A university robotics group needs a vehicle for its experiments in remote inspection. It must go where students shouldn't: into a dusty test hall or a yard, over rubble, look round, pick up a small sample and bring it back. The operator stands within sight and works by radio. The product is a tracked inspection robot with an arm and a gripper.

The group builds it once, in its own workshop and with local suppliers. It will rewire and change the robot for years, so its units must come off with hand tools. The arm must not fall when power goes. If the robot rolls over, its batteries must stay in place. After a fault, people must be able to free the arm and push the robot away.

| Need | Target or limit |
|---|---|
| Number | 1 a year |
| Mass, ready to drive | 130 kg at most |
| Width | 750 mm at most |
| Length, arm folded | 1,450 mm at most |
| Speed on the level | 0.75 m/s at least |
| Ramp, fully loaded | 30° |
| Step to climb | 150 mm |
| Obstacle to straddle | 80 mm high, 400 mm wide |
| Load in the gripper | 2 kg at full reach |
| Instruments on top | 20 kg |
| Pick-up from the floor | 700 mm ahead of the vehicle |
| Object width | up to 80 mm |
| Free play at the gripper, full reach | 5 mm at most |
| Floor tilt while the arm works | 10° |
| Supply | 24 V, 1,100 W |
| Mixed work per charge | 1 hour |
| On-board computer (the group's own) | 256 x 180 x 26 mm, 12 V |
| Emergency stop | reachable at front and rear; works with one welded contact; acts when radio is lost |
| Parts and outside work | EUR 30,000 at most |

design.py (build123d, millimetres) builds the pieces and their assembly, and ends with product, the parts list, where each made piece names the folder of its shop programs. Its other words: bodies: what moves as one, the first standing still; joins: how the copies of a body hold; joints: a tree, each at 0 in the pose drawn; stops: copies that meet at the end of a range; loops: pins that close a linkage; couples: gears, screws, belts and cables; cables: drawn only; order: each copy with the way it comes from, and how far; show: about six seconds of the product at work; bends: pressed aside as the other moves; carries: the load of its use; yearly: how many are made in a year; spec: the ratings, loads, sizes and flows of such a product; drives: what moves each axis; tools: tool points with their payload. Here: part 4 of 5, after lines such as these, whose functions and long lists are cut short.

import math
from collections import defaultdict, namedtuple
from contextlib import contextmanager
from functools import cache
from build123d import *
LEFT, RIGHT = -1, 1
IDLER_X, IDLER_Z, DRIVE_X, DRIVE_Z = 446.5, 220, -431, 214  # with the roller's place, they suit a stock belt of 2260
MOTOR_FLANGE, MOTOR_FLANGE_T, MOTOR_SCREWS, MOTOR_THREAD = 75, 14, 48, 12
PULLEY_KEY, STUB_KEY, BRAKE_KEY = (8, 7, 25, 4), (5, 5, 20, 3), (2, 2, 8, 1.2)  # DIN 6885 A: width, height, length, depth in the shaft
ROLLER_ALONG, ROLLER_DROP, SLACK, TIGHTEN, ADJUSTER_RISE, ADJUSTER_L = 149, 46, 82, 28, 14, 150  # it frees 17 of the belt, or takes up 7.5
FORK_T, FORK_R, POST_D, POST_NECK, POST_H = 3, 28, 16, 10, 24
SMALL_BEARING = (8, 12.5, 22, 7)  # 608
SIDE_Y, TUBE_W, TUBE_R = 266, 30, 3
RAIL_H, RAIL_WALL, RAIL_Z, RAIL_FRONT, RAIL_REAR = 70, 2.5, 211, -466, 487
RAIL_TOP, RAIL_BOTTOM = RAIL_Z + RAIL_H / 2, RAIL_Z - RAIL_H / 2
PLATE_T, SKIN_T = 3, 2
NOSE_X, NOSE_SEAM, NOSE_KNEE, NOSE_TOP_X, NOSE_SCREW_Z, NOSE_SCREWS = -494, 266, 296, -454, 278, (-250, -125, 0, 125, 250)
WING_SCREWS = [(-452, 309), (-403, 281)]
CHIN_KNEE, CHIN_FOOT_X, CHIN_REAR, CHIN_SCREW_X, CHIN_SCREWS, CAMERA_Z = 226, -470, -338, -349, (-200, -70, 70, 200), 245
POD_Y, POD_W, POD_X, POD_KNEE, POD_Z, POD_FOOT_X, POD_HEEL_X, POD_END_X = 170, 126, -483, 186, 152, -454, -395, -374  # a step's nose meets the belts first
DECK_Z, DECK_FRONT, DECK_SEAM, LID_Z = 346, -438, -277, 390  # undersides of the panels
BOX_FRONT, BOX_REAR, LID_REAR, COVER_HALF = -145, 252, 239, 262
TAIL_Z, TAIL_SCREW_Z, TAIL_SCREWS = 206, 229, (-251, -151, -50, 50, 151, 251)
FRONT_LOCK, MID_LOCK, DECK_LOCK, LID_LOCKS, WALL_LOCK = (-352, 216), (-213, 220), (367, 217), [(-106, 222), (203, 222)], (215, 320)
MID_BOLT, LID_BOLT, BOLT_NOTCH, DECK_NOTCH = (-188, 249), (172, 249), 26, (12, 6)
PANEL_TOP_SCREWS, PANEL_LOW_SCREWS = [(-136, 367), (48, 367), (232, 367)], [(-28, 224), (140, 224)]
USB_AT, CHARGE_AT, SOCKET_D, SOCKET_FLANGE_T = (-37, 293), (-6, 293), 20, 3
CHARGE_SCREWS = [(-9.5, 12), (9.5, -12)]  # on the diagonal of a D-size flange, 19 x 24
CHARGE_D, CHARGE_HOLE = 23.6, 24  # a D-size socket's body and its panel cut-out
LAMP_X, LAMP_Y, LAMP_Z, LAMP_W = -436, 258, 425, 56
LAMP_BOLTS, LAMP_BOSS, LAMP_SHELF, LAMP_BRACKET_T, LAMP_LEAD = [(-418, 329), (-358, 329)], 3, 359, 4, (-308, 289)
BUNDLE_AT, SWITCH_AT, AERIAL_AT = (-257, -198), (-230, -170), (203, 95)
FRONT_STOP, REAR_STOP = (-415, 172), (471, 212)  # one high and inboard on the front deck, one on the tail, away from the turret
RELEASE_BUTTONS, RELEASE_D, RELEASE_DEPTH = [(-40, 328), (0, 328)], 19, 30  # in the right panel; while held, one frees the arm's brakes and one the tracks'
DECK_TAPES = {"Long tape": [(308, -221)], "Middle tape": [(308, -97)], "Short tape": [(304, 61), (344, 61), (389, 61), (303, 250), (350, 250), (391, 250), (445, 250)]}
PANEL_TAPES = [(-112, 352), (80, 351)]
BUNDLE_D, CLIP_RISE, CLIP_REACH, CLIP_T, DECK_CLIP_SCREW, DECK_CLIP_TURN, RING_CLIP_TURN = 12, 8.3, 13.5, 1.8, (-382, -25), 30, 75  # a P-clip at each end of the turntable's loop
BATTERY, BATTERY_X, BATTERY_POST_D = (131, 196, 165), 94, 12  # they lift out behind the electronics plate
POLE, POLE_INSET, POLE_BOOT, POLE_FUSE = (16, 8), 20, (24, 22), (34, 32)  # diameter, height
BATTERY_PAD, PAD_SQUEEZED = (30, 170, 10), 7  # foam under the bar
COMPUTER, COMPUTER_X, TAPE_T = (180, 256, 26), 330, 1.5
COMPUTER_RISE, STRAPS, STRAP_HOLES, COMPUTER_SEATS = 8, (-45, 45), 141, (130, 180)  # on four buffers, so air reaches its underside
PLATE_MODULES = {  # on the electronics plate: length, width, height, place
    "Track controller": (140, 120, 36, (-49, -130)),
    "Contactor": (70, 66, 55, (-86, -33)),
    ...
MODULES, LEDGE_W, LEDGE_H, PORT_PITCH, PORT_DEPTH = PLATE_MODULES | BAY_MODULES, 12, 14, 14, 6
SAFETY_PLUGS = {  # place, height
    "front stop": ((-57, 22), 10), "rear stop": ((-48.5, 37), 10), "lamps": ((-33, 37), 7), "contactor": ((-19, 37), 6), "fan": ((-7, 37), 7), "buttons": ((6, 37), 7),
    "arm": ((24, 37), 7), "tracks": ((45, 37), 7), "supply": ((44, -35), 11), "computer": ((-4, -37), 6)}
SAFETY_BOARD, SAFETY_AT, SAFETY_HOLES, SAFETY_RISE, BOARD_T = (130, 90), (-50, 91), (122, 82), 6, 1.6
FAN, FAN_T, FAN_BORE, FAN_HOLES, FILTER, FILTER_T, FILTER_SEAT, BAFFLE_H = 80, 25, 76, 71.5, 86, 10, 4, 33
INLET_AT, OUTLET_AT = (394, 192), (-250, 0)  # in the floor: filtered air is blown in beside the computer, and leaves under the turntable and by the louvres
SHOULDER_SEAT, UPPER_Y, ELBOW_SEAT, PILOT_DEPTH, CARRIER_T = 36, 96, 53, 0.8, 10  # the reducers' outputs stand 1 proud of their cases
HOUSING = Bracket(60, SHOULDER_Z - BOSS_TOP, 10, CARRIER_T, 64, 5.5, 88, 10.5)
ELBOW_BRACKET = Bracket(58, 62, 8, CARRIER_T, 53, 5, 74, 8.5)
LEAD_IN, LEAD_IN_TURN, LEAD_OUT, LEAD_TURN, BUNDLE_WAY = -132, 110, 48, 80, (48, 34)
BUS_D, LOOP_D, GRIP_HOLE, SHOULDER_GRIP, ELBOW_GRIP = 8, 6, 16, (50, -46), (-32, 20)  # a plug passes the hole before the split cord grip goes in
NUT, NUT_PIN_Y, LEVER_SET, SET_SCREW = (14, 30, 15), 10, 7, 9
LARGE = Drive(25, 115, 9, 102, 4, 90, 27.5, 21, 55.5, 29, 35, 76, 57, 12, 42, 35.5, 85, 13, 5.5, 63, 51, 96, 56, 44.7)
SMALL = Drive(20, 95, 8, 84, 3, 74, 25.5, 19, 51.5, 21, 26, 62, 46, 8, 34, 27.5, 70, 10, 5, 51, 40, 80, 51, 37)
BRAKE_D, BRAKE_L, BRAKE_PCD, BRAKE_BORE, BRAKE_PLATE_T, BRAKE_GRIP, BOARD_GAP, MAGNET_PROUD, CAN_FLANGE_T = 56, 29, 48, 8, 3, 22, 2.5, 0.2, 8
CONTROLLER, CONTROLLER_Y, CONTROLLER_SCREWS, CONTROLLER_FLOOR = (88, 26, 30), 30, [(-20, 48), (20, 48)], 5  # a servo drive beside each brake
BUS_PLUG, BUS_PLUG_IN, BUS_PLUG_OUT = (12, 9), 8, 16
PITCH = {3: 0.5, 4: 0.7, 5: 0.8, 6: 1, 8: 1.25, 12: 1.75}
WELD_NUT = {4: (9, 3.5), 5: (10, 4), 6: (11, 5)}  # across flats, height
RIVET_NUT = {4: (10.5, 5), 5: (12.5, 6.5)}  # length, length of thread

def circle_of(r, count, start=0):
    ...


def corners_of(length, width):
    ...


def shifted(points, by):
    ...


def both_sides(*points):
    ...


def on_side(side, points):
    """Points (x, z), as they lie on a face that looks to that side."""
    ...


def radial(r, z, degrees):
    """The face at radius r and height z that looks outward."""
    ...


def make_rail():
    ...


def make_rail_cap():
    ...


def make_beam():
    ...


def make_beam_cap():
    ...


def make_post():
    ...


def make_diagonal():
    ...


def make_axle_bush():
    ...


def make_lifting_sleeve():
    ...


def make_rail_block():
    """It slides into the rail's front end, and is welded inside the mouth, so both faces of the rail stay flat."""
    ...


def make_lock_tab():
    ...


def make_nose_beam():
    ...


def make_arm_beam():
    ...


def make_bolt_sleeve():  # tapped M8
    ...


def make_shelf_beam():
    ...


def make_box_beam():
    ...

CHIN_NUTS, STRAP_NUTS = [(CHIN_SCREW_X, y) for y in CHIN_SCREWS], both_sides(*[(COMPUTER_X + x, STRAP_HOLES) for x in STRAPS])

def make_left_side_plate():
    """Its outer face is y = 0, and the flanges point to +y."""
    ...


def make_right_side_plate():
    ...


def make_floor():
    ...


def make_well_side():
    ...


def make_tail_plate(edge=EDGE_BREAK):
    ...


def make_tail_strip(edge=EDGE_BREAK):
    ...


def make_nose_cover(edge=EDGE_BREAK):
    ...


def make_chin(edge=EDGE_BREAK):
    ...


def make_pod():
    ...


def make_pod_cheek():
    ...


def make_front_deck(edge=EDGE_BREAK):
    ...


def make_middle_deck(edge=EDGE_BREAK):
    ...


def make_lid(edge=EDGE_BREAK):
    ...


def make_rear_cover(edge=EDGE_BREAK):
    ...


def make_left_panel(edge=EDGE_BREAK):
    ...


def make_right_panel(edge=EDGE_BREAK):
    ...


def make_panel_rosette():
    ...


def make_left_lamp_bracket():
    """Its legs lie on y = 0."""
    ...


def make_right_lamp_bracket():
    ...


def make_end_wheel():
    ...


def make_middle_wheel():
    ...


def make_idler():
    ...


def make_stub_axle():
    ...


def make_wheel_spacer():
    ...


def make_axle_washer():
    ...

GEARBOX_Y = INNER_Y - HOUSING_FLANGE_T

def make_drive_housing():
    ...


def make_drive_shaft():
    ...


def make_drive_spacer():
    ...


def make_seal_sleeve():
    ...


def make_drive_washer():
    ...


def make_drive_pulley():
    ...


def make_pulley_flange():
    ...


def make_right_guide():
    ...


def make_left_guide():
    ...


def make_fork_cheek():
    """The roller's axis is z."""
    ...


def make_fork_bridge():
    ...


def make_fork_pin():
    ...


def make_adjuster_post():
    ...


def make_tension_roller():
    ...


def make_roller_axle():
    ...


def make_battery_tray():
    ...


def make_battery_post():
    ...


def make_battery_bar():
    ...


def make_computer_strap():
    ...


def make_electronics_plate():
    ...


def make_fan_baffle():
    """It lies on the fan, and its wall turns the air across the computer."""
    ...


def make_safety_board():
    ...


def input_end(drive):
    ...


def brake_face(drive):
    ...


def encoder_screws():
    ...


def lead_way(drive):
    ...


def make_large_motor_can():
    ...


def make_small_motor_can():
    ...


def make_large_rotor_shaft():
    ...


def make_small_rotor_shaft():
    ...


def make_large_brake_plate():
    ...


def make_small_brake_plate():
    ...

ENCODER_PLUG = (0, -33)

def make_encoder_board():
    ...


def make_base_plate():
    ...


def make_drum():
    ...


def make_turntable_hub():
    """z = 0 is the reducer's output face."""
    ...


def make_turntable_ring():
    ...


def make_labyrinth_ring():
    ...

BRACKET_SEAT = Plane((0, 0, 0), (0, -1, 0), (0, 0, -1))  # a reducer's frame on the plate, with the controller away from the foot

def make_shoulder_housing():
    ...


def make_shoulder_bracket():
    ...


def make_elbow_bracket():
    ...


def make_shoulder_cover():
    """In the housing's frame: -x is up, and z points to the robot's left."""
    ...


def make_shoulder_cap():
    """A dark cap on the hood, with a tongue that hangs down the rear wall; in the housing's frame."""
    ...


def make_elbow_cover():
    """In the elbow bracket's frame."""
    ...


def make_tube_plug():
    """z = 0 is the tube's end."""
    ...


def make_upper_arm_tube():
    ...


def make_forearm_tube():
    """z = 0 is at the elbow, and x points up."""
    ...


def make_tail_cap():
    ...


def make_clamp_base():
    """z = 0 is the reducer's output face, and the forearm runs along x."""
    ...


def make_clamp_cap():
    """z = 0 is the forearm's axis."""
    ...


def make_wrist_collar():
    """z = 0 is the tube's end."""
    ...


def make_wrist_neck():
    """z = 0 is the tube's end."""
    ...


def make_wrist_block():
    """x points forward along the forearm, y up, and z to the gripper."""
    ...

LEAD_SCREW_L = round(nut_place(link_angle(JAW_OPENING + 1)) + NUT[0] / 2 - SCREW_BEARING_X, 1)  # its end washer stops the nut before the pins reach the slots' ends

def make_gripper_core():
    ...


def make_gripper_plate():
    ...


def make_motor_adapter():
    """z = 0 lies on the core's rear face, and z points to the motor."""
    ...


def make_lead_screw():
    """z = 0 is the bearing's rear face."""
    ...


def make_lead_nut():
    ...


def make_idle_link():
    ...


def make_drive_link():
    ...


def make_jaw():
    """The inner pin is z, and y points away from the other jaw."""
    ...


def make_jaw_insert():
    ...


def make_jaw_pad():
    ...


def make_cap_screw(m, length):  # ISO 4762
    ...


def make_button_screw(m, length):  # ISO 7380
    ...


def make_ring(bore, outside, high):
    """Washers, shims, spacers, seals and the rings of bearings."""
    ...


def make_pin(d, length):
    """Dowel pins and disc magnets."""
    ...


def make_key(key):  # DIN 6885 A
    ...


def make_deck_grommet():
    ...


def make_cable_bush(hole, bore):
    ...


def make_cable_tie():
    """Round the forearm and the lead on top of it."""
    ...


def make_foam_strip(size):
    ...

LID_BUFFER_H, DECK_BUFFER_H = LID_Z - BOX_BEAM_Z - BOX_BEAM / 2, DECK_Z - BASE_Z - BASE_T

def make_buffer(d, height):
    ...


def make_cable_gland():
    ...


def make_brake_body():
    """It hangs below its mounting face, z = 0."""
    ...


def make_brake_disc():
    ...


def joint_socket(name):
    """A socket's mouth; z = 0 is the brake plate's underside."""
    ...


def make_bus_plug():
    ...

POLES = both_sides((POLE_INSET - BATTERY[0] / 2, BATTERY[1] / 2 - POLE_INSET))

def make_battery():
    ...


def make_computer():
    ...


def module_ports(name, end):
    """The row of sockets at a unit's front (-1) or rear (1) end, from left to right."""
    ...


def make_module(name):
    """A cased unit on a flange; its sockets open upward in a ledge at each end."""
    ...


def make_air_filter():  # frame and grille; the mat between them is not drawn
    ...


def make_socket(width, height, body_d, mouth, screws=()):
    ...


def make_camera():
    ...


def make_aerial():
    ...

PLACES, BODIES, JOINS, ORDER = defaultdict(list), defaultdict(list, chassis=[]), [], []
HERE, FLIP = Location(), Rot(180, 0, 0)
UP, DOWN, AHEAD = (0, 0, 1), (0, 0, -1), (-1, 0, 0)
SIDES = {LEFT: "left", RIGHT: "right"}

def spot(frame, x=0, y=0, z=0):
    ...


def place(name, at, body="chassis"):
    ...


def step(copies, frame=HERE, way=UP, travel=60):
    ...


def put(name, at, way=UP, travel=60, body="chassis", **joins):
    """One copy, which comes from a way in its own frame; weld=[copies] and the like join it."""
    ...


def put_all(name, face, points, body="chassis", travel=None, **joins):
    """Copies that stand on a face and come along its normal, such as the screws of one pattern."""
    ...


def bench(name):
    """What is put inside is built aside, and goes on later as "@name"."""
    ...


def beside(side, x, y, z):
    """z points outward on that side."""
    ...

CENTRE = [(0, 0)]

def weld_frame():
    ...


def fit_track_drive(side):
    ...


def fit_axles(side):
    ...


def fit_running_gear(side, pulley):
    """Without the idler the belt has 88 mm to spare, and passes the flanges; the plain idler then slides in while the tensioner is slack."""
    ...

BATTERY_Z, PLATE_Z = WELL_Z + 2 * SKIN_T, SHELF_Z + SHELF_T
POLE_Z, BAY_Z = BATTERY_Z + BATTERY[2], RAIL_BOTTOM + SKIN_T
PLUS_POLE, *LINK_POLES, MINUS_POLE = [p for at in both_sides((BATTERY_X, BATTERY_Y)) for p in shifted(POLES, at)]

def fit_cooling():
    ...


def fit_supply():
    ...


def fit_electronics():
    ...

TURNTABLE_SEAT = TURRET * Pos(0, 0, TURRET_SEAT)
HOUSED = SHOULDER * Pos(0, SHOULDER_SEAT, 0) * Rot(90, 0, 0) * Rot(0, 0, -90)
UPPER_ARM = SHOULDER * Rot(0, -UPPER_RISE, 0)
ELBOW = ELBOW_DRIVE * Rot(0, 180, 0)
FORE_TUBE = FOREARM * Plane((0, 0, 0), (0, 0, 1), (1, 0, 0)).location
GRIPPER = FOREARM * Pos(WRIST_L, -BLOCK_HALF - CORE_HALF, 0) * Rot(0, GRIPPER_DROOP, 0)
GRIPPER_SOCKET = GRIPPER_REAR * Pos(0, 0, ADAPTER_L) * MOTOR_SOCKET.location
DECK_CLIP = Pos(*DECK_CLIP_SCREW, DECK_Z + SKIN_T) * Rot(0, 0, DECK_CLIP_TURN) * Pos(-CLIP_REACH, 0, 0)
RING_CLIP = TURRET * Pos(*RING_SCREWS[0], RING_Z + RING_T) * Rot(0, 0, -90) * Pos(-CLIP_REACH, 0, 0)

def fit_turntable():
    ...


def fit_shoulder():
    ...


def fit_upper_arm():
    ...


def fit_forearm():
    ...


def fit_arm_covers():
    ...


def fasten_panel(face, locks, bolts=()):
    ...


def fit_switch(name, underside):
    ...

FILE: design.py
def fit_nose_and_decks():
    deck = Pos(0, 0, DECK_Z + SKIN_T)
    with bench("chin") as chin_assembly:
        chin = put("Chin", HERE)
        for y in (-POD_Y, POD_Y):
            pod = put("Pod", Pos(0, y, 0), DOWN, weld=[chin])
            for side in SIDES:
                put("Pod cheek", Pos(0, y + side * (POD_W - SKIN_T) / 2, 0) * Rot(90, 0, 0), (0, -1, 0), weld=[pod, chin])
        put("Camera", Pos(NOSE_X + 2 * SKIN_T, 0, CAMERA_Z) * Rot(0, -90, 0), DOWN, 20, glue=[chin])
    step(chin_assembly, HERE, AHEAD, 170)
    put_all("Button screw M4x10", Pos(0, 0, RAIL_BOTTOM - SKIN_T) * FLIP, CHIN_NUTS)
    put("Nose cover", HERE, AHEAD, 120)
    put_all("Button screw M5x16", Pos(NOSE_X, 0, NOSE_SCREW_Z) * Rot(0, -90, 0), [(0, y) for y in NOSE_SCREWS])
    for side in SIDES:
        put_all("Button screw M4x10", beside(side, 0, SIDE_Y + SKIN_T, 0), on_side(side, WING_SCREWS))
    with bench("front deck") as fitted:
        put_all("Rivet nut M5", deck, [DECK_CLIP_SCREW], crimp=[put("Front deck", Pos(0, 0, DECK_Z))])
        fit_switch("Stop button", Pos(*FRONT_STOP, DECK_Z))
    step(fitted, travel=110)
    with bench("middle deck") as fitted:
        put("Middle deck", Pos(0, 0, DECK_Z))
        fit_switch("Main switch", Pos(*SWITCH_AT, DECK_Z))
    step(fitted, travel=110)
    put("P-clip", DECK_CLIP, UP, 30)
    put_all("Cap screw M5x16", deck * Pos(0, 0, CLIP_T), [DECK_CLIP_SCREW])
    put("Deck grommet", deck * Pos(*BUNDLE_AT), UP, 15)
    fasten_panel(deck, both_sides(FRONT_LOCK, MID_LOCK), both_sides(MID_BOLT))


def close_hull():
    left, rear_deck, lid = beside(LEFT, 0, SIDE_Y, 0), Pos(0, 0, RAIL_TOP + SKIN_T), Pos(0, 0, LID_Z + SKIN_T)
    with bench("left panel") as socketed:
        panel = put("Left panel", left)
        put("USB socket", left * Pos(*USB_AT, SKIN_T), UP, 30)
        put("Socket nut", left * Pos(*USB_AT) * FLIP, UP, 30)
        put("Charge socket", left * Pos(*CHARGE_AT, SKIN_T), UP, 30)
        put_all("Button screw M3x10", left * Pos(*CHARGE_AT, SKIN_T + SOCKET_FLANGE_T), CHARGE_SCREWS)
        put_all("Lock nut M3", left * Pos(*CHARGE_AT) * FLIP, on_side(RIGHT, CHARGE_SCREWS))
        put_all("Small tape", left * Pos(0, 0, SKIN_T), PANEL_TAPES, glue=[panel])
    step(socketed, left, UP, 40)
    with bench("right panel") as fitted:
        put("Right panel", Rot(0, 0, 180) * left)
        put_all("Release button", beside(RIGHT, 0, SIDE_Y + SKIN_T, 0), on_side(RIGHT, RELEASE_BUTTONS), travel=40)
        put_all("Release button nut", beside(RIGHT, 0, SIDE_Y, 0) * FLIP, RELEASE_BUTTONS, travel=40)
    step(fitted, HERE, (0, RIGHT, 0), 40)
    for side in SIDES:
        for screw, points in (("Button screw M5x12", PANEL_TOP_SCREWS), ("Button screw M5x16", PANEL_LOW_SCREWS)):
            put_all(screw, beside(side, 0, SIDE_Y + SKIN_T, 0), on_side(side, points))
    with bench("rear cover") as fitted:
        cover = put("Rear cover", HERE)
        fit_switch("Stop button", Pos(*REAR_STOP, RAIL_TOP))
    step(fitted)
    fasten_panel(rear_deck, both_sides(DECK_LOCK))
    fasten_panel(Plane.YZ.offset(BOX_REAR + SKIN_T).location, [(side * WALL_LOCK[0], WALL_LOCK[1]) for side in SIDES])
    for name, points in DECK_TAPES.items():
        put_all(name, rear_deck, points, glue=[cover])
    put("Tail strip", Plane.YZ.offset(RAIL_REAR + PLATE_T).location)
    put_all("Button screw M5x12", Plane.YZ.offset(RAIL_REAR + PLATE_T + SKIN_T).location, [(y, TAIL_SCREW_Z) for y in TAIL_SCREWS])
    put("Aerial", lid * Pos(*AERIAL_AT) * Rot(0, 0, 60), UP, 20, glue=[put("Lid", Pos(0, 0, LID_Z), UP, 30)])
    fasten_panel(lid, both_sides(*LID_LOCKS), both_sides(LID_BOLT))


def fit_lamp(side):
    with bench(f"{SIDES[side]} lamp") as lamp:
        put(f"{SIDES[side].title()} lamp bracket", Pos(0, side * SIDE_Y, 0))
        step([place(name, Pos(LAMP_X, side * LAMP_Y, LAMP_Z)) for name in ("Lamp", "Lamp lens")], HERE, (0, side, 0))
        put_all("Hex bolt M8x16", beside(side, LAMP_X, LAMP_Y - LAMP_W / 2 - LAMP_BOSS - LAMP_BRACKET_T, LAMP_Z) * FLIP, CENTRE)
    step(lamp, HERE, (0, side, 0))
    put_all("Hex bolt M6x12", beside(side, 0, SIDE_Y + LAMP_BRACKET_T, 0), on_side(side, LAMP_BOLTS))


weld_frame()
for robot_side in SIDES:
    fit_axles(robot_side)
fit_cooling()
fit_electronics()
fit_supply()
fit_turntable()
PULLEYS = {side: fit_track_drive(side) for side in SIDES}
fit_nose_and_decks()
close_hull()
for robot_side in SIDES:
    fit_running_gear(robot_side, PULLEYS[robot_side])
    fit_lamp(robot_side)
fit_shoulder()
fit_upper_arm()
fit_forearm()
fit_arm_covers()


# ---------------------------------------------------------------- what the pieces are
STEEL, SHEET, ALLOY, ACETAL, STAINLESS = "mild steel S235", "aluminium 5052-H32", "aluminium 6061-T6", "acetal (POM)", "stainless steel 303"
MADE = [  # material, finish, pieces
    (STEEL, "#232f66 paint", ["Rail", "Rail cap", "Beam", "Beam cap", "Post", "Diagonal", "Axle bush", "Lifting sleeve", "Rail block", "Lock tab", "Nose beam", "Arm beam", "Bolt sleeve", "Shelf beam", "Box beam",
                              "Left side plate", "Right side plate", "Floor", "Well side", "Tail plate"]),
    (SHEET, "#4f9fe3 paint", ["Tail strip", "Nose cover", "Chin", "Pod", "Pod cheek", "Front deck", "Middle deck", "Lid", "Rear cover", "Left panel", "Right panel"]),
    (STEEL, "black paint", ["Left lamp bracket", "Right lamp bracket"]),
    (STEEL, "zinc steel", ["Left guide", "Right guide", "Fork cheek", "Fork bridge", "Fork pin", "Large brake plate", "Small brake plate", "Wheel spacer", "Drive spacer"]),
    (SHEET, "aluminium", ["Battery tray", "Battery bar", "Computer strap", "Electronics plate", "Fan baffle"]),
    (STAINLESS, "stainless steel", ["Panel rosette", "Axle washer", "Drive washer", "Adjuster post", "Roller axle", "Seal sleeve", "Lead screw", "Large rotor shaft", "Small rotor shaft"]),
    ("steel C45", "zinc steel", ["Stub axle"]),
    ("steel C45", "steel", ["Drive shaft"]),
    (ALLOY, "black paint", ["End wheel", "Drive pulley"]),
    (SHEET, "black paint", ["Pulley flange"]),
    (ACETAL, "#5b6068 plastic", ["Middle wheel", "Idler"]),
    (ACETAL, "#a89f84 plastic", ["Tension roller"]),
    (ACETAL, "white plastic", ["Tail cap", "Labyrinth ring"]),
    (ALLOY, "aluminium", ["Drive housing", "Battery post", "Large motor can", "Small motor can", "Base plate", "Turntable hub", "Shoulder housing", "Shoulder bracket", "Elbow bracket", "Tube plug",
                          "Upper arm tube", "Forearm tube", "Clamp base", "Clamp cap", "Wrist collar", "Wrist neck", "Wrist block", "Motor adapter", "Jaw"]),
    ("aluminium 7075-T6", "aluminium", ["Idle link", "Drive link"]),
    (ALLOY, "#8d9096 paint", ["Drum"]),
    (ALLOY, "#e8701e paint", ["Turntable ring", "Gripper core", "Gripper plate"]),
    ("phosphor bronze", "bronze", ["Lead nut"]),
    ("ASA", "white plastic", ["Shoulder cover", "Elbow cover"]),
    ("ASA", "#3a3a3e plastic", ["Shoulder cap"]),
    ("ASA", "#e8701e plastic", ["Jaw insert"]),
    ("rubber EPDM", "black rubber", ["Jaw pad"]),
    ("FR4", "green plastic", ["Safety board", "Encoder board"]),
]
STANDARDS = {"Cap screw": "ISO4762", "Button screw": "ISO7380", "Flush screw": "ISO10642", "Hex bolt": "ISO4017", "Set screw": "ISO4026", "Lock nut": "ISO10511", "Thin nut": "ISO4035",
             "Washer": "ISO7089", "Dowel": "ISO2338"}


def thread(m, face, points, depth, male=False, pitch=None):
    return [{"male": male, "d": m, "pitch": pitch or PITCH[m], "from": spot(face, *p), "to": spot(face, *p, -depth)} for p in points]


def unit(sold_as, finish, grams, material="steel", **more):
    return {"bought": sold_as, "finish": finish, "material": material, "grams": grams, **more}


def reducer(joint, drive, sold_as, grams):
    return {f"{joint} reducer": unit(sold_as, "steel", grams[0]),
            f"{joint} reducer output": unit(sold_as, "steel", grams[1], threads=thread(4, Pos(0, 0, drive.face), circle_of(drive.out_pcd / 2, drive.out_n), 6)),
            f"{joint} reducer input": unit(sold_as, "steel", grams[2], threads=thread(3, Pos(0, 0, input_end(drive)) * FLIP, circle_of(drive.in_pcd / 2, 6), 4.5))}


def frameless(size, sold_as, grams):
    return {f"{size} stator": unit(sold_as, "steel", grams[0]), f"{size} windings": unit(sold_as, "copper", grams[1], "copper"), f"{size} rotor": unit(sold_as, "steel", grams[2])}


TRACK_MOTOR = "brushless planetary gear motor 24 V 400 W, 30 to 1, 25 N m, with spring brake and encoder"
GRIPPER_MOTOR = "planetary gear motor 26 mm, 24 V 12 W, 150 rpm, 0.5 N m, with encoder and built-in CAN driver"
THRUST = "thrust ball bearing F8-16M, 8 x 16 x 5, static load 4.9 kN"
MAIN_SWITCH = "battery isolator switch 32 V 100 A for a 22 mm hole, covered M6 studs"
BRAKE, LAMP = "spring-applied holding brake 24 V 11 W, 1 N m, keyed bore 8, tapped for an encoder", "twin LED headlamp 24 V 10 W"
PANEL_THREAD, SOCKET_THREAD = (22, 1.5), (SOCKET_D, 1)  # IEC 60947 operators; panel sockets
CUT_THREADS = {
    "Lead screw": thread(8, Pos(0, 0, LEAD_SCREW_L), CENTRE, LEAD_SCREW_L - SMALL_BEARING[3], True),
    "Lead nut": thread(8, Plane.YZ.offset(NUT[0] / 2).location, CENTRE, NUT[0]),
    "Adjuster post": thread(8, radial(POST_D / 2, ADJUSTER_RISE, 0).location, CENTRE, POST_D),
}
BOUGHT = {
    **{name: {"bought": f"{code} {name[len(kind) + 1:]}", "finish": "zinc steel"} for name in PLACES for kind, code in STANDARDS.items() if name.startswith(kind + " ")},
    **{f"{name} bearing {ring} ring": {"bought": f"BEARING {size}"} for name, size in (("Wheel", 6003), ("Drive", 6005), ("Small", 608)) for ring in ("inner", "outer")},  # sealed, 2RS; balls and seals are not drawn
    **reducer("Turntable", LARGE, "strain wave reducer, hollow unit 25, 100 to 1, 67 N m, bore 29", (1428, 420, 180)),
    **reducer("Shoulder", LARGE, "strain wave reducer, high-torque hollow unit 25, 160 to 1, 87 N m, bore 29", (1428, 420, 180)),
    **reducer("Elbow", SMALL, "strain wave reducer, hollow unit 20, 100 to 1, 40 N m, bore 21", (938, 276, 120)),
    **frameless("Large", "frameless brushless motor 24 V, stator 85 x 13, 1.4 N m", (164, 168, 120)),
    **frameless("Small", "frameless brushless motor 24 V, stator 70 x 10, 0.75 N m", (89, 103, 72)),
    **{f"Weld nut M{m}": unit(f"hexagon weld nut DIN929 M{m}, plain steel", "#232f66 paint", grams, STEEL, threads=thread(m, Pos(0, 0, WELD_NUT[m][1]), CENTRE, WELD_NUT[m][1] + 0.6))
       for m, grams in ((4, 1.1), (5, 1.7), (6, 2.5))},
    **{f"Rivet nut M{m}": unit(f"blind rivet nut M{m}, countersunk head, steel", "zinc steel", grams, threads=thread(m, Pos(0, 0, -RIVET_NUT[m][0]) * FLIP, CENTRE, RIVET_NUT[m][1]))
       for m, grams in ((4, 1.1), (5, 1.6))},
    "Locking screw": unit("set screw with nylon tip M4 x 6, socket 2", "blackened steel", 0.3, threads=thread(4, Pos(0, 0, 6), CENTRE, 5, True)),
    "Stop pin": unit("hardened dowel pin 6 m6 x 18, steel, ISO 8734", "steel", 4, "hardened steel, 60 HRC"),
    "Nut pin": unit("hardened dowel pin 4 m6 x 26, steel, ISO 8734", "steel", 2.6, "hardened steel, 60 HRC"),
    "Stop washer": unit("large washer DIN9021 4.3 x 12 x 1, steel", "zinc steel", 0.8),
    "Thrust bearing": unit(THRUST, "steel", 2.4),
    "Thrust bearing washer": unit(THRUST, "steel", 1.5),
    "Encoder magnet": {"bought": "MAGNET 6x2.5"},
    "Lid buffer": {"bought": f"FOOT 10x{LID_BUFFER_H:g}"},
    "Computer buffer": {"bought": f"FOOT 16x{COMPUTER_RISE}"},
    "Deck buffer": {"bought": f"FOOT 16x{DECK_BUFFER_H:g}"},
    "Battery pad": unit("self-adhesive EPDM foam strip 30 x 10, 170 long", "black rubber", 7, "foam"),
    "Post sleeve": unit("EPDM foam tube 12 x 21, 172 long", "black rubber", 5, "foam"),
    "Lid seal": unit("self-adhesive soft EPDM foam strip 9 x 15, 470 long", "black rubber", 7, "foam"),
    "Cable gland": {"bought": "GLAND M12", "finish": "black plastic"},
    "Gland nut": unit("lock nut M12 x 1.5 for a cable gland, nylon", "black plastic", 1, "PA6", threads=thread(12, Pos(0, 0, 5), CENTRE, 5, False, 1.5)),
    "P-clip": unit("P-clip 12 mm, band 12 wide, rubber-lined steel, M5", "zinc steel", 7),
    "Brake": unit(BRAKE, "blackened steel", 305, threads=thread(3, Pos(0, 0, -BRAKE_L) * FLIP, on_side(RIGHT, encoder_screws()), 6)),
    "Brake disc": unit(BRAKE, "steel", 25),
    "Bus plug": unit("keyed hybrid plug, 2 power and 5 signal contacts, 24 V 20 A", "black plastic", 4, "PA6"),
    "Gripper plug": unit("keyed plug, 4 contacts, 24 V 3 A", "black plastic", 0.5, "PA6"),
    "Track motor": unit(TRACK_MOTOR, "black paint", 4060, threads=thread(6, HERE, corners_of(MOTOR_SCREWS, MOTOR_SCREWS), MOTOR_THREAD)),
    "Track motor output": unit(TRACK_MOTOR, "steel", 140),
    "Gripper motor": unit(GRIPPER_MOTOR, "steel", 225),
    "Gripper motor shaft": unit(GRIPPER_MOTOR, "steel", 5),
    "Track": unit("rubber track belt 50 T10 x 2260 to DIN 7721, steel cords, 47 lugs", "#8a867a rubber", 1600, "rubber"),
    "Shaft seal": unit("radial lip seal DIN3760 30 x 47 x 7, NBR", "black rubber", 16, "rubber NBR"),
    "Pulley key": unit("parallel key DIN6885 A 8 x 7 x 25, steel C45", "steel", 10),
    "Gearbox key": unit("parallel key DIN6885 A 5 x 5 x 20, steel C45", "steel", 4),
    "Brake key": unit("parallel key DIN6885 A 2 x 2 x 8, steel C45", "steel", 0.2),
    "Shim": unit("shim ring DIN988 8 x 12 x 1", "steel", 0.5),
    "Board spacer": unit("spacer sleeve 3.2 x 6 x 6, nylon", "white plastic", 0.2, "PA6"),
    "Encoder spacer": unit("spacer sleeve 3.2 x 6 x 2.5, nylon", "white plastic", 0.1, "PA6"),
    "Rubber mount": unit("rubber buffer mount 15 x 15 M4, stud 10 mm and tapped hole", "black rubber", 7, "rubber",
                         threads=thread(4, HERE, CENTRE, 10, True) + thread(4, Pos(0, 0, 15), CENTRE, 6.5)),
    "Battery": unit("sealed lead-acid battery 12 V 33 Ah, M6 poles", "dark grey plastic", 10500, "ABS", threads=thread(6, Pos(0, 0, BATTERY[2] + POLE[1]), POLES, 10)),
    "Pole fuse": unit("covered battery terminal fuse holder M6, 32 V: 60 A main, 15 A charge", "red plastic", 70, "PA6", threads=thread(6, Pos(0, 0, POLE[1]), CENTRE, POLE[1], True)),
    "Pole boot": unit("rubber terminal boot over an M6 lug", "black rubber", 14, "rubber"),
    "Computer": unit("netbook computer 12 V 30 W, closed, that boots when its supply comes on", "black plastic", 1200, "ABS"),
    "Track controller": unit("two-channel brushless motor controller 24 V, 2 x 40 A, settable limit on battery power, CAN, STO, own inlets for logic, brake supply and hand release", "black paint", 650, "aluminium"),
    "Joint controller": unit("miniature servo drive 24 V, 10 A, 25 A peak, CAN, STO, logic supply, SPI input, brake output with an inlet for hand release", "aluminium", 95, "aluminium"),
    "Bus adapter": unit("isolated USB adapter 5 V, one CAN and one serial port", "black plastic", 45, "ABS"),
    "Contactor": unit("DC contactor 24 V coil 2 W, 100 A, with mirror contact", "black plastic", 340, "PA6"),
    "Return diode": unit("Schottky diode module 100 V 80 A, insulated base", "black plastic", 60, "PA6"),
    "Fuse block": unit("split-bus fuse block 32 V 100 A with minus bus: 15 A arm, 7.5 A safety board, 5 A converter, 1 A precharge", "black plastic", 220, "PA6"),
    "Arm socket": unit("junction box with a keyed hybrid socket, 2 power and 5 signal contacts, 24 V 20 A", "black plastic", 45, "PA6"),
    "Converter": unit("DC-DC converter 24 V to 12 V, 60 W", "aluminium", 180, "aluminium"),
    "Radio": unit("Wi-Fi radio bridge with GPS receiver 12 V 6 W, coaxial sockets for an outside aerial", "light grey plastic", 190, "ABS"),
    "Fan": unit("axial fan 80 x 80 x 25, 24 V 2.4 W, 64 m3/h", "black plastic", 80, "PBT-GF30"),
    "Air filter": unit("filter grille 80 mm, with washable mat and snap-on cover", "black plastic", 25, "ABS"),
    "Lamp": unit(LAMP, "#2b2b2d plastic", 330, "PA6", threads=[t for side in SIDES for t in thread(8, beside(side, 0, LAMP_W / 2 + LAMP_BOSS, 0), CENTRE, 15)]),
    "Lamp lens": unit(LAMP, "clear", 60, "PC"),
    "Camera": unit("USB camera module 5 V, 22 x 22", "black plastic", 12, "ABS"),
    "Aerial": unit("combined Wi-Fi and GPS puck aerial, 3 dBi, with twin coaxial lead", "black plastic", 60, "ABS"),
    "Stop button": unit("emergency stop button 22 mm, 30 mm head, twist release", "red plastic", 30, "PA6", threads=thread(PANEL_THREAD[0], HERE, CENTRE, 13, True, PANEL_THREAD[1])),
    "Main switch": unit(MAIN_SWITCH, "black plastic", 30, "PA6", threads=thread(PANEL_THREAD[0], HERE, CENTRE, 13, True, PANEL_THREAD[1])),
    "Stop button contacts": unit("contact block with ring nut, 2 NC, 24 V 6 A", "black plastic", 35, "PA6", threads=thread(PANEL_THREAD[0], HERE, CENTRE, 12, False, PANEL_THREAD[1])),
    "Main switch contacts": unit(MAIN_SWITCH, "black plastic", 80, "PA6", threads=thread(PANEL_THREAD[0], HERE, CENTRE, 12, False, PANEL_THREAD[1])),
    "USB socket": unit("USB panel socket M20", "black plastic", 14, "PA6", threads=thread(SOCKET_THREAD[0], HERE, CENTRE, 22, True, SOCKET_THREAD[1])),
    "Release button": unit("sealed push button M19, momentary, 24 V 5 A, with potted lead", "stainless steel", 26, threads=thread(RELEASE_D, HERE, CENTRE, 16, True, 1)),
    "Release button nut": unit("panel nut M19 x 1, stainless", "stainless steel", 3, threads=thread(RELEASE_D, Pos(0, 0, 3), CENTRE, 3, False, 1)),
    "Charge socket": unit("keyed touch-proof charging socket, D-size flange, two poles, 32 V 20 A", "black plastic", 16, "PA6"),
    "Socket nut": unit("panel nut M20 x 1, nylon", "black plastic", 2, "PA6", threads=thread(SOCKET_THREAD[0], Pos(0, 0, 5), CENTRE, 5, False, SOCKET_THREAD[1])),
    "Deck grommet": unit("rubber grommet for a 20 mm hole, 20 x 15, 2 mm panel", "black rubber", 2, "rubber", flexible=True),
    "Bundle bush": unit("cable bush for an 18 hole, nylon", "black plastic", 0.7, "PA6"),
    "Large cord grip": unit("split cord grip bush for an 8 mm cable and a 16 hole, nylon", "black plastic", 1.4, "PA6"),
    "Small cord grip": unit("split cord grip bush for a 6 mm cable and a 16 hole, nylon", "black plastic", 1.6, "PA6"),
    "Cable tie": unit("cable tie 4.8 x 250, nylon", "black plastic", 1.5, "PA6", flexible=True),
    "Long tape": unit("self-adhesive hook tape 55 x 20", "black plastic", 1, "PA6"),
    "Middle tape": unit("self-adhesive hook tape 40 x 20", "black plastic", 0.7, "PA6"),
    "Short tape": unit("self-adhesive hook tape 28 x 20", "black plastic", 0.5, "PA6"),
    "Small tape": unit("self-adhesive hook tape 12 x 20", "black plastic", 0.2, "PA6"),
}

# ---------------------------------------------------------------- cables
# Battery, 24 V, 60 A, 10 mm2: two 12 V, 33 Ah batteries in series, the 60 A fuse on the plus pole, the main switch (it isolates everything), the fuse block and its minus bus.
# Drive bus, 24 V, behind the contactor (100 A). The return diode across the contactor lets braking current back into the batteries. The bus feeds
#   the track controller: 2 x 40 A peak to the motors, set to 600 W in all from the batteries, a 9 mm hybrid cable to each gearmotor (3 x 2.5 mm2, brake, screened encoder);
#   the arm, through a 15 A fuse, the arm socket and one 8 mm cable that is plugged from joint to joint: 2 x 1.5 mm2, logic, release and hand release of 0.5 mm2, a screened CAN pair.
#   Each joint's controller sits on its motor, so phases (25 A peak, 3 x 1 mm2), brake and SPI encoder have leads of 150 mm at most.
#   The encoder board gives the motor's angle and its count of turns, which a coin cell keeps running without supply: the joint's absolute position, taken under the cover.
# Logic, 24 V, 2 A, from the safety board: all controllers, so they keep their positions at a stop; the coils of contactor and relays (0.15 A), both lamps (0.85 A) and the fan (0.1 A, always on).
# Release, 24 V, through two force-guided relays in series, with a freewheeling diode: STO inputs and brakes of the tracks (2 A fuse) and of the arm, and the gripper motor on 0.34 mm2 (3 A fuse).
#   Each stop button has a contact in both channels. One channel drops the contactor, the precharge and one relay, the other the second relay: either alone takes STO away and closes all five brakes.
#   The board drops both when the operator's heartbeat fails, and closes neither while the mirror contact of the contactor or of a relay shows a welded contact.
# Precharge, 24 V, 0.2 A at most: a switch of its own behind the stop buttons charges the drive bus through 150 ohm, 7 W, before the contactor closes.
# Hand release, 24 V, 3 A fuse, from ahead of stop buttons, relays and watchdog: while a release button is held it feeds the brakes of the arm (1.4 A) or of the tracks (1 A)
#   through diodes at the controllers' brake outputs, and STO stays off. Prop the arm first. With flat batteries, the charger or any 24 V source on the charge socket feeds it.
# 12 V, 5 A: the converter, for computer and radio. The radio's coaxial lead goes to the aerial on the lid. Camera, USB socket and bus adapter hang on the computer's USB ports.
#   The bus adapter gives CAN to track controller, joint controllers and gripper motor, and a serial line to the safety board.
# 28.8 V, 10 A: an outside charger, through the socket in the left panel and the 15 A fuse on the plus pole.
# The heavy leads have one core each; every other lead holds its return and its signal cores too, and is drawn as one cord; only the joints' plugs are drawn
BEND = 3.05  # radius of a cable's bends, in diameters

def cable(d, finish, *legs):
    """Each leg is a body, a frame and corners in it."""
    corners = [(body, Vector(spot(frame, *p))) for body, frame, points in legs for p in points]
    ways = [(b - a).normalized() for (_, a), (_, b) in zip(corners, corners[1:])]
    stations = [(*corners[0], ways[0])]
    for (body, p), before, after in zip(corners[1:], ways, ways[1:]):
        lead = BEND * d * math.tan(math.radians(before.get_angle(after)) / 2)
        stations += [(body, p - before * lead, before), (body, p + after * lead, after)]
    stations.append((*corners[-1], ways[-1]))
    return {"d": d, "finish": finish, "through": [[body, [round(v, 2) for v in p], [round(v, 3) for v in way]] for body, p, way in stations]}


def hull_cable(d, *points, finish="black rubber"):
    return cable(d, finish, ("chassis", HERE, points))


def port(name, end, k=0):
    return *shifted(module_ports(name, end), MODULES[name][3])[k], (PLATE_Z if name in PLATE_MODULES else BAY_Z) + LEDGE_H - PORT_DEPTH


def plug(name, along=0):
    (x, y), height = SAFETY_PLUGS[name]
    return SAFETY_AT[0] + x + along, SAFETY_AT[1] + y, PLATE_Z + SAFETY_RISE + BOARD_T + height


def down_to(end, z):
    return (*end[:2], z), end


def up_from(start, z):
    return down_to(start, z)[::-1]


def link(d, start, end, z, finish="black rubber"):
    return hull_cable(d, *up_from(start, z), *down_to(end, z), finish=finish)


def to_computer(d, y, *points):
    x, _, z = points[-1]
    return hull_cable(d, *points, (x, y, z), (x, y, COMPUTER_PORT_Z), (COMPUTER_X - COMPUTER[0] / 2, y, COMPUTER_PORT_Z))


def mouth(name, out=0):
    """A point in front of a joint controller's socket."""
    return tuple(joint_socket(name).offset(out).origin)


def joint_leads(body, under, drive):
    """Motor, brake and encoder to the controller."""
    low = mouth("encoder")[2]
    brake_y = math.sqrt((BRAKE_D / 2) ** 2 - mouth("brake")[0] ** 2)
    leads = [(4, [(*lead_way(drive), BRAKE_PLATE_T + 3), (*lead_way(drive), low), mouth("motor")]),
             (3, [mouth("brake", CONTROLLER_Y - brake_y), mouth("brake")]),
             (3, [(*ENCODER_PLUG, 4.3 - BRAKE_L - BOARD_GAP), (*ENCODER_PLUG, low), mouth("encoder", CONTROLLER_Y - ENCODER_PLUG[1]), mouth("encoder")])]
    return [cable(d, BLACK, (body, under, points)) for d, points in leads]


BLACK, PALE, RED = "black rubber", "#c9d2d2 plastic", "red plastic"
FRONT, REAR = -1, 1
RISER_X, MOTOR_PLUG_Y, COMPUTER_PORT_Z, SWITCH_Z, SOCKET_Y = -167.5, GEARBOX_Y - 150, BAY_Z + COMPUTER_RISE + 7, DECK_Z - 34, 20 - SIDE_Y
FUSE_TOP, BOOT_TOP = POLE_Z + POLE_FUSE[1], POLE_Z + POLE_BOOT[1]
INNER_WAY, OUTER_WAY = 228, 233  # the leads pass between the batteries and the rails
TURNTABLE_END = TURNTABLE_SEAT * Pos(0, 0, brake_face(LARGE))
SHOULDER_END, ELBOW_END = (frame * BRACKET_SEAT.location * Pos(0, 0, brake_face(drive)) for frame, drive in ((HOUSED, LARGE), (ELBOW, SMALL)))
SLEEVE_START, SLEEVE_END, LOOP_END = (*BUNDLE_AT, DECK_Z - 20), (BUNDLE_WAY[0], HOUSING.half - 2, BUNDLE_WAY[1]), (ELBOW_BRACKET.foot - 10, *ELBOW_GRIP)
POWER_CABLES = [
    link(6, *[(*pole, BOOT_TOP) for pole in LINK_POLES], 312, RED),
    hull_cable(6, *up_from((PLUS_POLE[0] + 8, PLUS_POLE[1], FUSE_TOP), 322), (56, -INNER_WAY, 322), (56, -INNER_WAY, 236), (-190, -INNER_WAY, 236),
               *down_to((SWITCH_AT[0], SWITCH_AT[1] - 9, SWITCH_Z), 236), finish=RED),
    hull_cable(6, *up_from((SWITCH_AT[0], SWITCH_AT[1] + 9, SWITCH_Z), 280), (-140, -80, 280), (-140, -80, 346), (-42, -86, 346), *down_to(port("Fuse block", FRONT), 346), finish=RED),
    link(6, (*MINUS_POLE, BOOT_TOP), port("Fuse block", REAR, 5), 332),
    link(6, port("Fuse block", FRONT, 4), port("Contactor", REAR, 1), 332, RED),
    link(6, port("Contactor", REAR), port("Fuse block", REAR, 2), 358, RED),
    link(6, port("Fuse block", REAR), port("Track controller", REAR, 5), 332, RED),
    link(6, port("Fuse block", REAR, 1), port("Track controller", REAR, 4), 342),
    link(5, port("Contactor", FRONT), port("Return diode", FRONT), 330, RED),
    link(5, port("Return diode", REAR), port("Fuse block", FRONT, 1), 342, RED),
    link(7, port("Fuse block", FRONT, 5), port("Arm socket", REAR), 366),
    hull_cable(4, (CHARGE_AT[0] + 4, SOCKET_Y, CHARGE_AT[1]), (CHARGE_AT[0] + 4, -OUTER_WAY, CHARGE_AT[1]), (CHARGE_AT[0] + 4, -OUTER_WAY, 322),
               *down_to((PLUS_POLE[0] - 8, PLUS_POLE[1], FUSE_TOP), 322), finish=RED),
    hull_cable(4, (CHARGE_AT[0] - 4, SOCKET_Y, CHARGE_AT[1]), (CHARGE_AT[0] - 4, -OUTER_WAY, CHARGE_AT[1]), (CHARGE_AT[0] - 4, -OUTER_WAY, 372), *down_to(port("Fuse block", FRONT, 2), 372)),
    hull_cable(9, (DRIVE_X + 42, -MOTOR_PLUG_Y, DRIVE_Z), (-340, -MOTOR_PLUG_Y, DRIVE_Z), (-260, -151, DRIVE_Z), (RISER_X, -151, DRIVE_Z), (RISER_X, -151, 339), *down_to(port("Track controller", FRONT, 1), 339)),
    hull_cable(9, (DRIVE_X + 42, MOTOR_PLUG_Y, DRIVE_Z), (RISER_X, MOTOR_PLUG_Y, DRIVE_Z), (RISER_X, -123, DRIVE_Z), (RISER_X, -123, 339), *down_to(port("Track controller", FRONT, 3), 339)),
]
CONTROL_CABLES = [
    link(5, port("Fuse block", REAR, 4), plug("supply"), 346, RED),
    link(3, plug("contactor"), port("Contactor", REAR, 2), 354),
    link(3, plug("arm"), port("Arm socket", REAR, 1), 336),
    link(3, plug("tracks"), port("Track controller", REAR, 3), 366),
    hull_cable(2.5, *up_from(plug("fan"), 326), (-50, 190, 326), (-62, INNER_WAY, 326), (-62, INNER_WAY, 232), (200, INNER_WAY, 232), (260, 142, 232),
               (INLET_AT[0], 142, 232), (INLET_AT[0], 142, BAY_Z + 18), (INLET_AT[0], INLET_AT[1] - FAN / 2, BAY_Z + 18)),
    hull_cable(4, *up_from(plug("front stop"), 332), (-200, 135, 332), (-370, FRONT_STOP[1], 330), (FRONT_STOP[0] + 13, FRONT_STOP[1], 330)),
    hull_cable(4, *up_from(plug("rear stop"), 332), (-76, INNER_WAY, 332), (-76, INNER_WAY, 228), (200, INNER_WAY, 228), (260, 136, 228), (REAR_STOP[0], 136, 228), (REAR_STOP[0], REAR_STOP[1] - 19, 228)),
    *[hull_cable(3, *up_from(plug("buttons", along), z), (x, 205, z), (x, SIDE_Y + SKIN_T - RELEASE_DEPTH, z)) for along, (x, z) in zip((-2, 2), RELEASE_BUTTONS)],
    hull_cable(4, *up_from(port("Fuse block", REAR, 3), 378), (22, -214, 378), (26, -214, 226), (60, -INNER_WAY, 226), (200, -INNER_WAY, 226), *down_to(port("Converter", FRONT), 226)),
    hull_cable(3, *up_from(port("Bus adapter", REAR), 222), (380, -OUTER_WAY, 222), (70, -OUTER_WAY, 222), (34, -211, 214), (30, -208, 336), *down_to(port("Track controller", REAR), 336)),
    hull_cable(3, *up_from(port("Bus adapter", FRONT), 214), (350, -OUTER_WAY, 214), (-62, -OUTER_WAY, 214), (-62, -OUTER_WAY, 382), (-70, 20, 382), *down_to(plug("computer"), 368)),
    link(3, port("Track controller", FRONT, 5), port("Arm socket", FRONT), 356),
    to_computer(4, -110, *up_from(port("Converter", FRONT, 2), 220), (222, -178, 220)),
    to_computer(3, -90, *up_from(port("Bus adapter", FRONT, 1), 228), (214, -168, 228)),
    to_computer(4, -70, (USB_AT[0], SOCKET_Y, USB_AT[1]), (USB_AT[0], -OUTER_WAY, USB_AT[1]), (USB_AT[0], -OUTER_WAY, 236), (206, -OUTER_WAY, 236)),
    hull_cable(4, *up_from(port("Converter", FRONT, 1), 212), (190, -192, 212), (190, 192, 212), *down_to(port("Radio", FRONT, 1), 212)),
    to_computer(4, 110, *up_from(port("Radio", FRONT), 218), (222, 178, 218)),
    to_computer(3, 90, (NOSE_X + 16, 0, CAMERA_Z), (-375, 0, CAMERA_Z), (-340, OUTER_WAY, 236), (206, OUTER_WAY, 236)),
    hull_cable(3, (220, 124.5, 399), (240, 160, 397), (256, 193, 400), (233, 193, 398), (227, 193, 384), (210, 193, 384), (210, 193, 238), *down_to(port("Radio", FRONT, 2), 238)),
    *[hull_cable(4.5, (LAMP_X + 62, side * LAMP_Y, LAMP_Z - 8), (-335, side * 262, 400), (-320, side * 290, 340), (LAMP_LEAD[0], side * 290, LAMP_LEAD[1]), (LAMP_LEAD[0], side * 222, LAMP_LEAD[1]),
                 (-215, side * OUTER_WAY, 281), (-136, side * OUTER_WAY, 281), (-136, side * 226, 350), (-104, side * 190, 364), *down_to(plug("lamps", 2.5 * side), 364)) for side in SIDES],
]
TURRET_LOOP = [(-500, 36, 398), (-497, 140, 357), (-357, 140, 376)]  # 495 long between its clips: it wraps the drum at -170 degrees, and at no angle reaches a track
SHOULDER_LOOP = [(0, 176, 0), (0, UPPER_Y, 0)]  # it comes in along the shoulder's axis, and only twists
ELBOW_LOOP = [(48, 124, 619), (86, 128, 617), (157, 88, 534), (194, 62, 618)]  # 380 long between its grips, which face each other in the middle of the elbow's range
ARM_CABLES = [
    *joint_leads("chassis", TURNTABLE_END, LARGE), *joint_leads("turntable", SHOULDER_END, LARGE), *joint_leads("shoulder", ELBOW_END, SMALL),
    cable(BUS_D, BLACK, ("chassis", HERE, [*up_from(port("Arm socket", FRONT, 1), 337), (-160, 173, 337), (-160, 173, 246), (-250, -50, 246)]),
          ("chassis", TURNTABLE_END, [mouth("bus in", 80), mouth("bus in", BUS_PLUG_OUT)])),
    cable(BUS_D, BLACK, ("chassis", TURNTABLE_END, [mouth("bus out", BUS_PLUG_OUT), mouth("bus out", 100)]), ("chassis", HERE, down_to(SLEEVE_START, 274))),
    cable(BUNDLE_D, PALE, ("chassis", HERE, [*up_from(SLEEVE_START, 386), (-325, -108, 380)]), ("chassis", DECK_CLIP, [(0, -28, CLIP_RISE), (0, 36, CLIP_RISE)]), ("chassis", HERE, TURRET_LOOP),
          ("turntable", RING_CLIP, [(0, -62, CLIP_RISE), (0, 88, CLIP_RISE)]), ("turntable", HOUSED, [(BUNDLE_WAY[0], 104, BUNDLE_WAY[1]), SLEEVE_END])),
    cable(BUS_D, BLACK, ("turntable", HOUSED, [SLEEVE_END, (BUNDLE_WAY[0], 36, BUNDLE_WAY[1])]), ("turntable", SHOULDER_END, [mouth("bus in", CONTROLLER_Y + BUNDLE_WAY[0]), mouth("bus in", BUS_PLUG_OUT)])),
    cable(BUS_D, BLACK, ("turntable", SHOULDER_END, [mouth("bus out", BUS_PLUG_OUT), mouth("bus out", 35)]), ("turntable", HOUSED, [(*SHOULDER_GRIP, 84), (*SHOULDER_GRIP, -140)]),
          ("shoulder", UPPER_ARM, SHOULDER_LOOP), ("shoulder", ELBOW, [(46, 0, UPPER_Y - ELBOW_SEAT)]), ("shoulder", ELBOW_END, [mouth("bus in", 68), mouth("bus in", BUS_PLUG_OUT)])),
    cable(4, BLACK, ("shoulder", ELBOW_END, [mouth("bus out", BUS_PLUG_OUT), mouth("bus out", 68)]), ("shoulder", ELBOW, [(38, *ELBOW_GRIP), LOOP_END])),
    cable(LOOP_D, PALE, ("shoulder", ELBOW, [LOOP_END, (ELBOW_BRACKET.foot + 20, *ELBOW_GRIP)]), ("shoulder", HERE, ELBOW_LOOP),
          ("elbow", FORE_TUBE * Rot(0, 0, LEAD_IN_TURN), [(48, 0, LEAD_IN), (16, 0, LEAD_IN)])),
    cable(4, BLACK, ("elbow", FORE_TUBE * Rot(0, 0, LEAD_IN_TURN), [(16, 0, LEAD_IN), (0, 0, LEAD_IN)]),
          ("elbow", FORE_TUBE * Rot(0, 0, LEAD_TURN), [(6, 0, LEAD_OUT - 16), (27.4, 0, LEAD_OUT + 3), (27.4, 0, 450)]),
          ("elbow", GRIPPER, [(-175, 22, 6), (-105, 6, 37)]), ("elbow", GRIPPER_SOCKET, [(0, 0, 18), (0, 0, 5)])),
]
CABLES = POWER_CABLES + CONTROL_CABLES + ARM_CABLES


def copies_of(name, part):
    return [at * part for at in PLACES[name]]


if __name__ == "__main__":
    assembly = Compound(children=[
        *copies_of("Floor", make_floor()),  # Floor
        *copies_of("Well side", make_well_side()),  # Well side
        *copies_of("Beam", make_beam()),  # Beam
        *copies_of("Beam cap", make_beam_cap()),  # Beam cap
        *copies_of("Post", make_post()),  # Post
        *copies_of("Diagonal", make_diagonal()),  # Diagonal
        *copies_of("Rail", make_rail()),  # Rail
        *copies_of("Axle bush", make_axle_bush()),  # Axle bush
        *copies_of("Lifting sleeve", make_lifting_sleeve()),  # Lifting sleeve
        *copies_of("Rail block", make_rail_block()),  # Rail block
        *copies_of("Rail cap", make_rail_cap()),  # Rail cap
        *copies_of("Lock tab", make_lock_tab()),  # Lock tab
        *copies_of("Tail plate", make_tail_plate()),  # Tail plate
        *copies_of("Shelf beam", make_shelf_beam()),  # Shelf beam
        *copies_of("Left side plate", make_left_side_plate()),  # Left side plate
        *copies_of("Nose beam", make_nose_beam()),  # Nose beam
        *copies_of("Box beam", make_box_beam()),  # Box beam
        *copies_of("Arm beam", make_arm_beam()),  # Arm beam
        *copies_of("Right side plate", make_right_side_plate()),  # Right side plate
        *copies_of("Bolt sleeve", make_bolt_sleeve()),  # Bolt sleeve
        *copies_of("Stub axle", make_stub_axle()),  # Stub axle
        *copies_of("Battery tray", make_battery_tray()),  # Battery tray
        *copies_of("Battery post", make_battery_post()),  # Battery post
        *copies_of("Battery bar", make_battery_bar()),  # Battery bar
        *copies_of("Computer strap", make_computer_strap()),  # Computer strap
        *copies_of("Electronics plate", make_electronics_plate()),  # Electronics plate
        *copies_of("Fan baffle", make_fan_baffle()),  # Fan baffle
        *copies_of("Safety board", make_safety_board()),  # Safety board
        *copies_of("Turntable hub", make_turntable_hub()),  # Turntable hub
        *copies_of("Labyrinth ring", make_labyrinth_ring()),  # Labyrinth ring
        *copies_of("Turntable ring", make_turntable_ring()),  # Turntable ring
        *copies_of("Drum", make_drum()),  # Drum
        *copies_of("Large rotor shaft", make_large_rotor_shaft()),  # Large rotor shaft
        *copies_of("Large motor can", make_large_motor_can()),  # Large motor can
        *copies_of("Large brake plate", make_large_brake_plate()),  # Large brake plate
        *copies_of("Encoder board", make_encoder_board()),  # Encoder board
        *copies_of("Base plate", make_base_plate()),  # Base plate
        *copies_of("Drive housing", make_drive_housing()),  # Drive housing
        *copies_of("Drive shaft", make_drive_shaft()),  # Drive shaft
        *copies_of("Drive spacer", make_drive_spacer()),  # Drive spacer
        *copies_of("Seal sleeve", make_seal_sleeve()),  # Seal sleeve
        *copies_of("Drive pulley", make_drive_pulley()),  # Drive pulley
        *copies_of("Pulley flange", make_pulley_flange()),  # Pulley flange
        *copies_of("Drive washer", make_drive_washer()),  # Drive washer
        *copies_of("Chin", make_chin()),  # Chin
        *copies_of("Pod", make_pod()),  # Pod
        *copies_of("Pod cheek", make_pod_cheek()),  # Pod cheek
        *copies_of("Nose cover", make_nose_cover()),  # Nose cover
        *copies_of("Front deck", make_front_deck()),  # Front deck
        *copies_of("Middle deck", make_middle_deck()),  # Middle deck
        *copies_of("Panel rosette", make_panel_rosette()),  # Panel rosette
        *copies_of("Axle washer", make_axle_washer()),  # Axle washer
        *copies_of("Left panel", make_left_panel()),  # Left panel
        *copies_of("Right panel", make_right_panel()),  # Right panel
        *copies_of("Rear cover", make_rear_cover()),  # Rear cover
        *copies_of("Tail strip", make_tail_strip()),  # Tail strip
        *copies_of("Lid", make_lid()),  # Lid
        *copies_of("End wheel", make_end_wheel()),  # End wheel
        *copies_of("Wheel spacer", make_wheel_spacer()),  # Wheel spacer
        *copies_of("Middle wheel", make_middle_wheel()),  # Middle wheel
        *copies_of("Idler", make_idler()),  # Idler
        *copies_of("Roller axle", make_roller_axle()),  # Roller axle
        *copies_of("Tension roller", make_tension_roller()),  # Tension roller
        *copies_of("Fork bridge", make_fork_bridge()),  # Fork bridge
        *copies_of("Fork pin", make_fork_pin()),  # Fork pin
        *copies_of("Fork cheek", make_fork_cheek()),  # Fork cheek
        *copies_of("Left guide", make_left_guide()),  # Left guide
        *copies_of("Adjuster post", make_adjuster_post()),  # Adjuster post
        *copies_of("Left lamp bracket", make_left_lamp_bracket()),  # Left lamp bracket
        *copies_of("Right guide", make_right_guide()),  # Right guide
        *copies_of("Right lamp bracket", make_right_lamp_bracket()),  # Right lamp bracket
        *copies_of("Shoulder housing", make_shoulder_housing()),  # Shoulder housing
        *copies_of("Shoulder bracket", make_shoulder_bracket()),  # Shoulder bracket
        *copies_of("Upper arm tube", make_upper_arm_tube()),  # Upper arm tube
        *copies_of("Tube plug", make_tube_plug()),  # Tube plug
        *copies_of("Elbow bracket", make_elbow_bracket()),  # Elbow bracket
        *copies_of("Small rotor shaft", make_small_rotor_shaft()),  # Small rotor shaft
        *copies_of("Small motor can", make_small_motor_can()),  # Small motor can
        *copies_of("Small brake plate", make_small_brake_plate()),  # Small brake plate
        *copies_of("Clamp base", make_clamp_base()),  # Clamp base
        *copies_of("Wrist block", make_wrist_block()),  # Wrist block
        *copies_of("Wrist neck", make_wrist_neck()),  # Wrist neck
        *copies_of("Forearm tube", make_forearm_tube()),  # Forearm tube
        *copies_of("Wrist collar", make_wrist_collar()),  # Wrist collar
        *copies_of("Tail cap", make_tail_cap()),  # Tail cap
        *copies_of("Clamp cap", make_clamp_cap()),  # Clamp cap
        *copies_of("Gripper core", make_gripper_core()),  # Gripper core
        *copies_of("Lead nut", make_lead_nut()),  # Lead nut
        *copies_of("Lead screw", make_lead_screw()),  # Lead screw
        *copies_of("Motor adapter", make_motor_adapter()),  # Motor adapter
        *copies_of("Drive link", make_drive_link()),  # Drive link
        *copies_of("Idle link", make_idle_link()),  # Idle link
        *copies_of("Jaw", make_jaw()),  # Jaw
        *copies_of("Jaw insert", make_jaw_insert()),  # Jaw insert
        *copies_of("Jaw pad", make_jaw_pad()),  # Jaw pad
        *copies_of("Gripper plate", make_gripper_plate()),  # Gripper plate
        *copies_of("Shoulder cover", make_shoulder_cover()),  # Shoulder cover
        *copies_of("Shoulder cap", make_shoulder_cap()),  # Shoulder cap
        *copies_of("Elbow cover", make_elbow_cover()),  # Elbow cover
        *copies_of("Aerial", make_aerial()),  # Aerial
        *copies_of("Air filter", make_air_filter()),  # Air filter
        *copies_of("Arm socket", make_module("Arm socket")),  # Arm socket
        *copies_of("Battery", make_battery()),  # Battery
        *copies_of("Battery pad", make_foam_strip(BATTERY_PAD)),  # Battery pad
        *copies_of("Board spacer", make_ring(3.2, 6, SAFETY_RISE)),  # Board spacer
        *copies_of("Brake", make_brake_body()),  # Brake
        *copies_of("Brake disc", make_brake_disc()),  # Brake disc
        *copies_of("Brake key", make_key(BRAKE_KEY)),  # Brake key
        *copies_of("Bundle bush", make_cable_bush(18, 15)),  # Bundle bush
        *copies_of("Bus adapter", make_module("Bus adapter")),  # Bus adapter
        *copies_of("Bus plug", make_bus_plug()),  # Bus plug
        *copies_of("Button screw M3x10", make_button_screw(3, 10)),  # Button screw M3x10
        *copies_of("Button screw M3x8", make_button_screw(3, 8)),  # Button screw M3x8
        *copies_of("Button screw M4x10", make_button_screw(4, 10)),  # Button screw M4x10
        *copies_of("Button screw M4x16", make_button_screw(4, 16)),  # Button screw M4x16
        *copies_of("Button screw M5x12", make_button_screw(5, 12)),  # Button screw M5x12
        *copies_of("Button screw M5x16", make_button_screw(5, 16)),  # Button screw M5x16
        *copies_of("Button screw M6x10", make_button_screw(6, 10)),  # Button screw M6x10
        *copies_of("Button screw M6x12", make_button_screw(6, 12)),  # Button screw M6x12
        *copies_of("Button screw M6x16", make_button_screw(6, 16)),  # Button screw M6x16
        *copies_of("Cable gland", make_cable_gland()),  # Cable gland
        *copies_of("Cable tie", make_cable_tie()),  # Cable tie
        *copies_of("Camera", make_camera()),  # Camera
        *copies_of("Cap screw M3x16", make_cap_screw(3, 16)),  # Cap screw M3x16
        *copies_of("Cap screw M3x25", make_cap_screw(3, 25)),  # Cap screw M3x25
        *copies_of("Cap screw M3x8", make_cap_screw(3, 8)),  # Cap screw M3x8
        *copies_of("Cap screw M4x10", make_cap_screw(4, 10)),  # Cap screw M4x10
        *copies_of("Cap screw M4x12", make_cap_screw(4, 12)),  # Cap screw M4x12
        *copies_of("Cap screw M4x16", make_cap_screw(4, 16)),  # Cap screw M4x16
        *copies_of("Cap screw M4x20", make_cap_screw(4, 20)),  # Cap screw M4x20
        *copies_of("Cap screw M4x25", make_cap_screw(4, 25)),  # Cap screw M4x25
        *copies_of("Cap screw M4x40", make_cap_screw(4, 40)),  # Cap screw M4x40
        *copies_of("Cap screw M4x8", make_cap_screw(4, 8)),  # Cap screw M4x8
        *copies_of("Cap screw M5x16", make_cap_screw(5, 16)),  # Cap screw M5x16
        *copies_of("Cap screw M5x20", make_cap_screw(5, 20)),  # Cap screw M5x20
        *copies_of("Cap screw M5x25", make_cap_screw(5, 25)),  # Cap screw M5x25
        *copies_of("Cap screw M6x20", make_cap_screw(6, 20)),  # Cap screw M6x20
        *copies_of("Cap screw M6x50", make_cap_screw(6, 50)),  # Cap screw M6x50
        *copies_of("Cap screw M8x30", make_cap_screw(8, 30)),  # Cap screw M8x30
        *copies_of("Charge socket", make_socket(26, 31, CHARGE_D, Circle(8) - Circle(4.5), CHARGE_SCREWS)),  # Charge socket
        *copies_of("Computer", make_computer()),  # Computer
        *copies_of("Computer buffer", make_buffer(16, COMPUTER_RISE)),  # Computer buffer
        *copies_of("Contactor", make_module("Contactor")),  # Contactor
        *copies_of("Converter", make_module("Converter")),  # Converter
        *copies_of("Deck buffer", make_buffer(16, DECK_BUFFER_H)),  # Deck buffer
        *copies_of("Deck grommet", make_deck_grommet()),  # Deck grommet
        *copies_of("Dowel 10x28", make_pin(10, 28)),  # Dowel 10x28
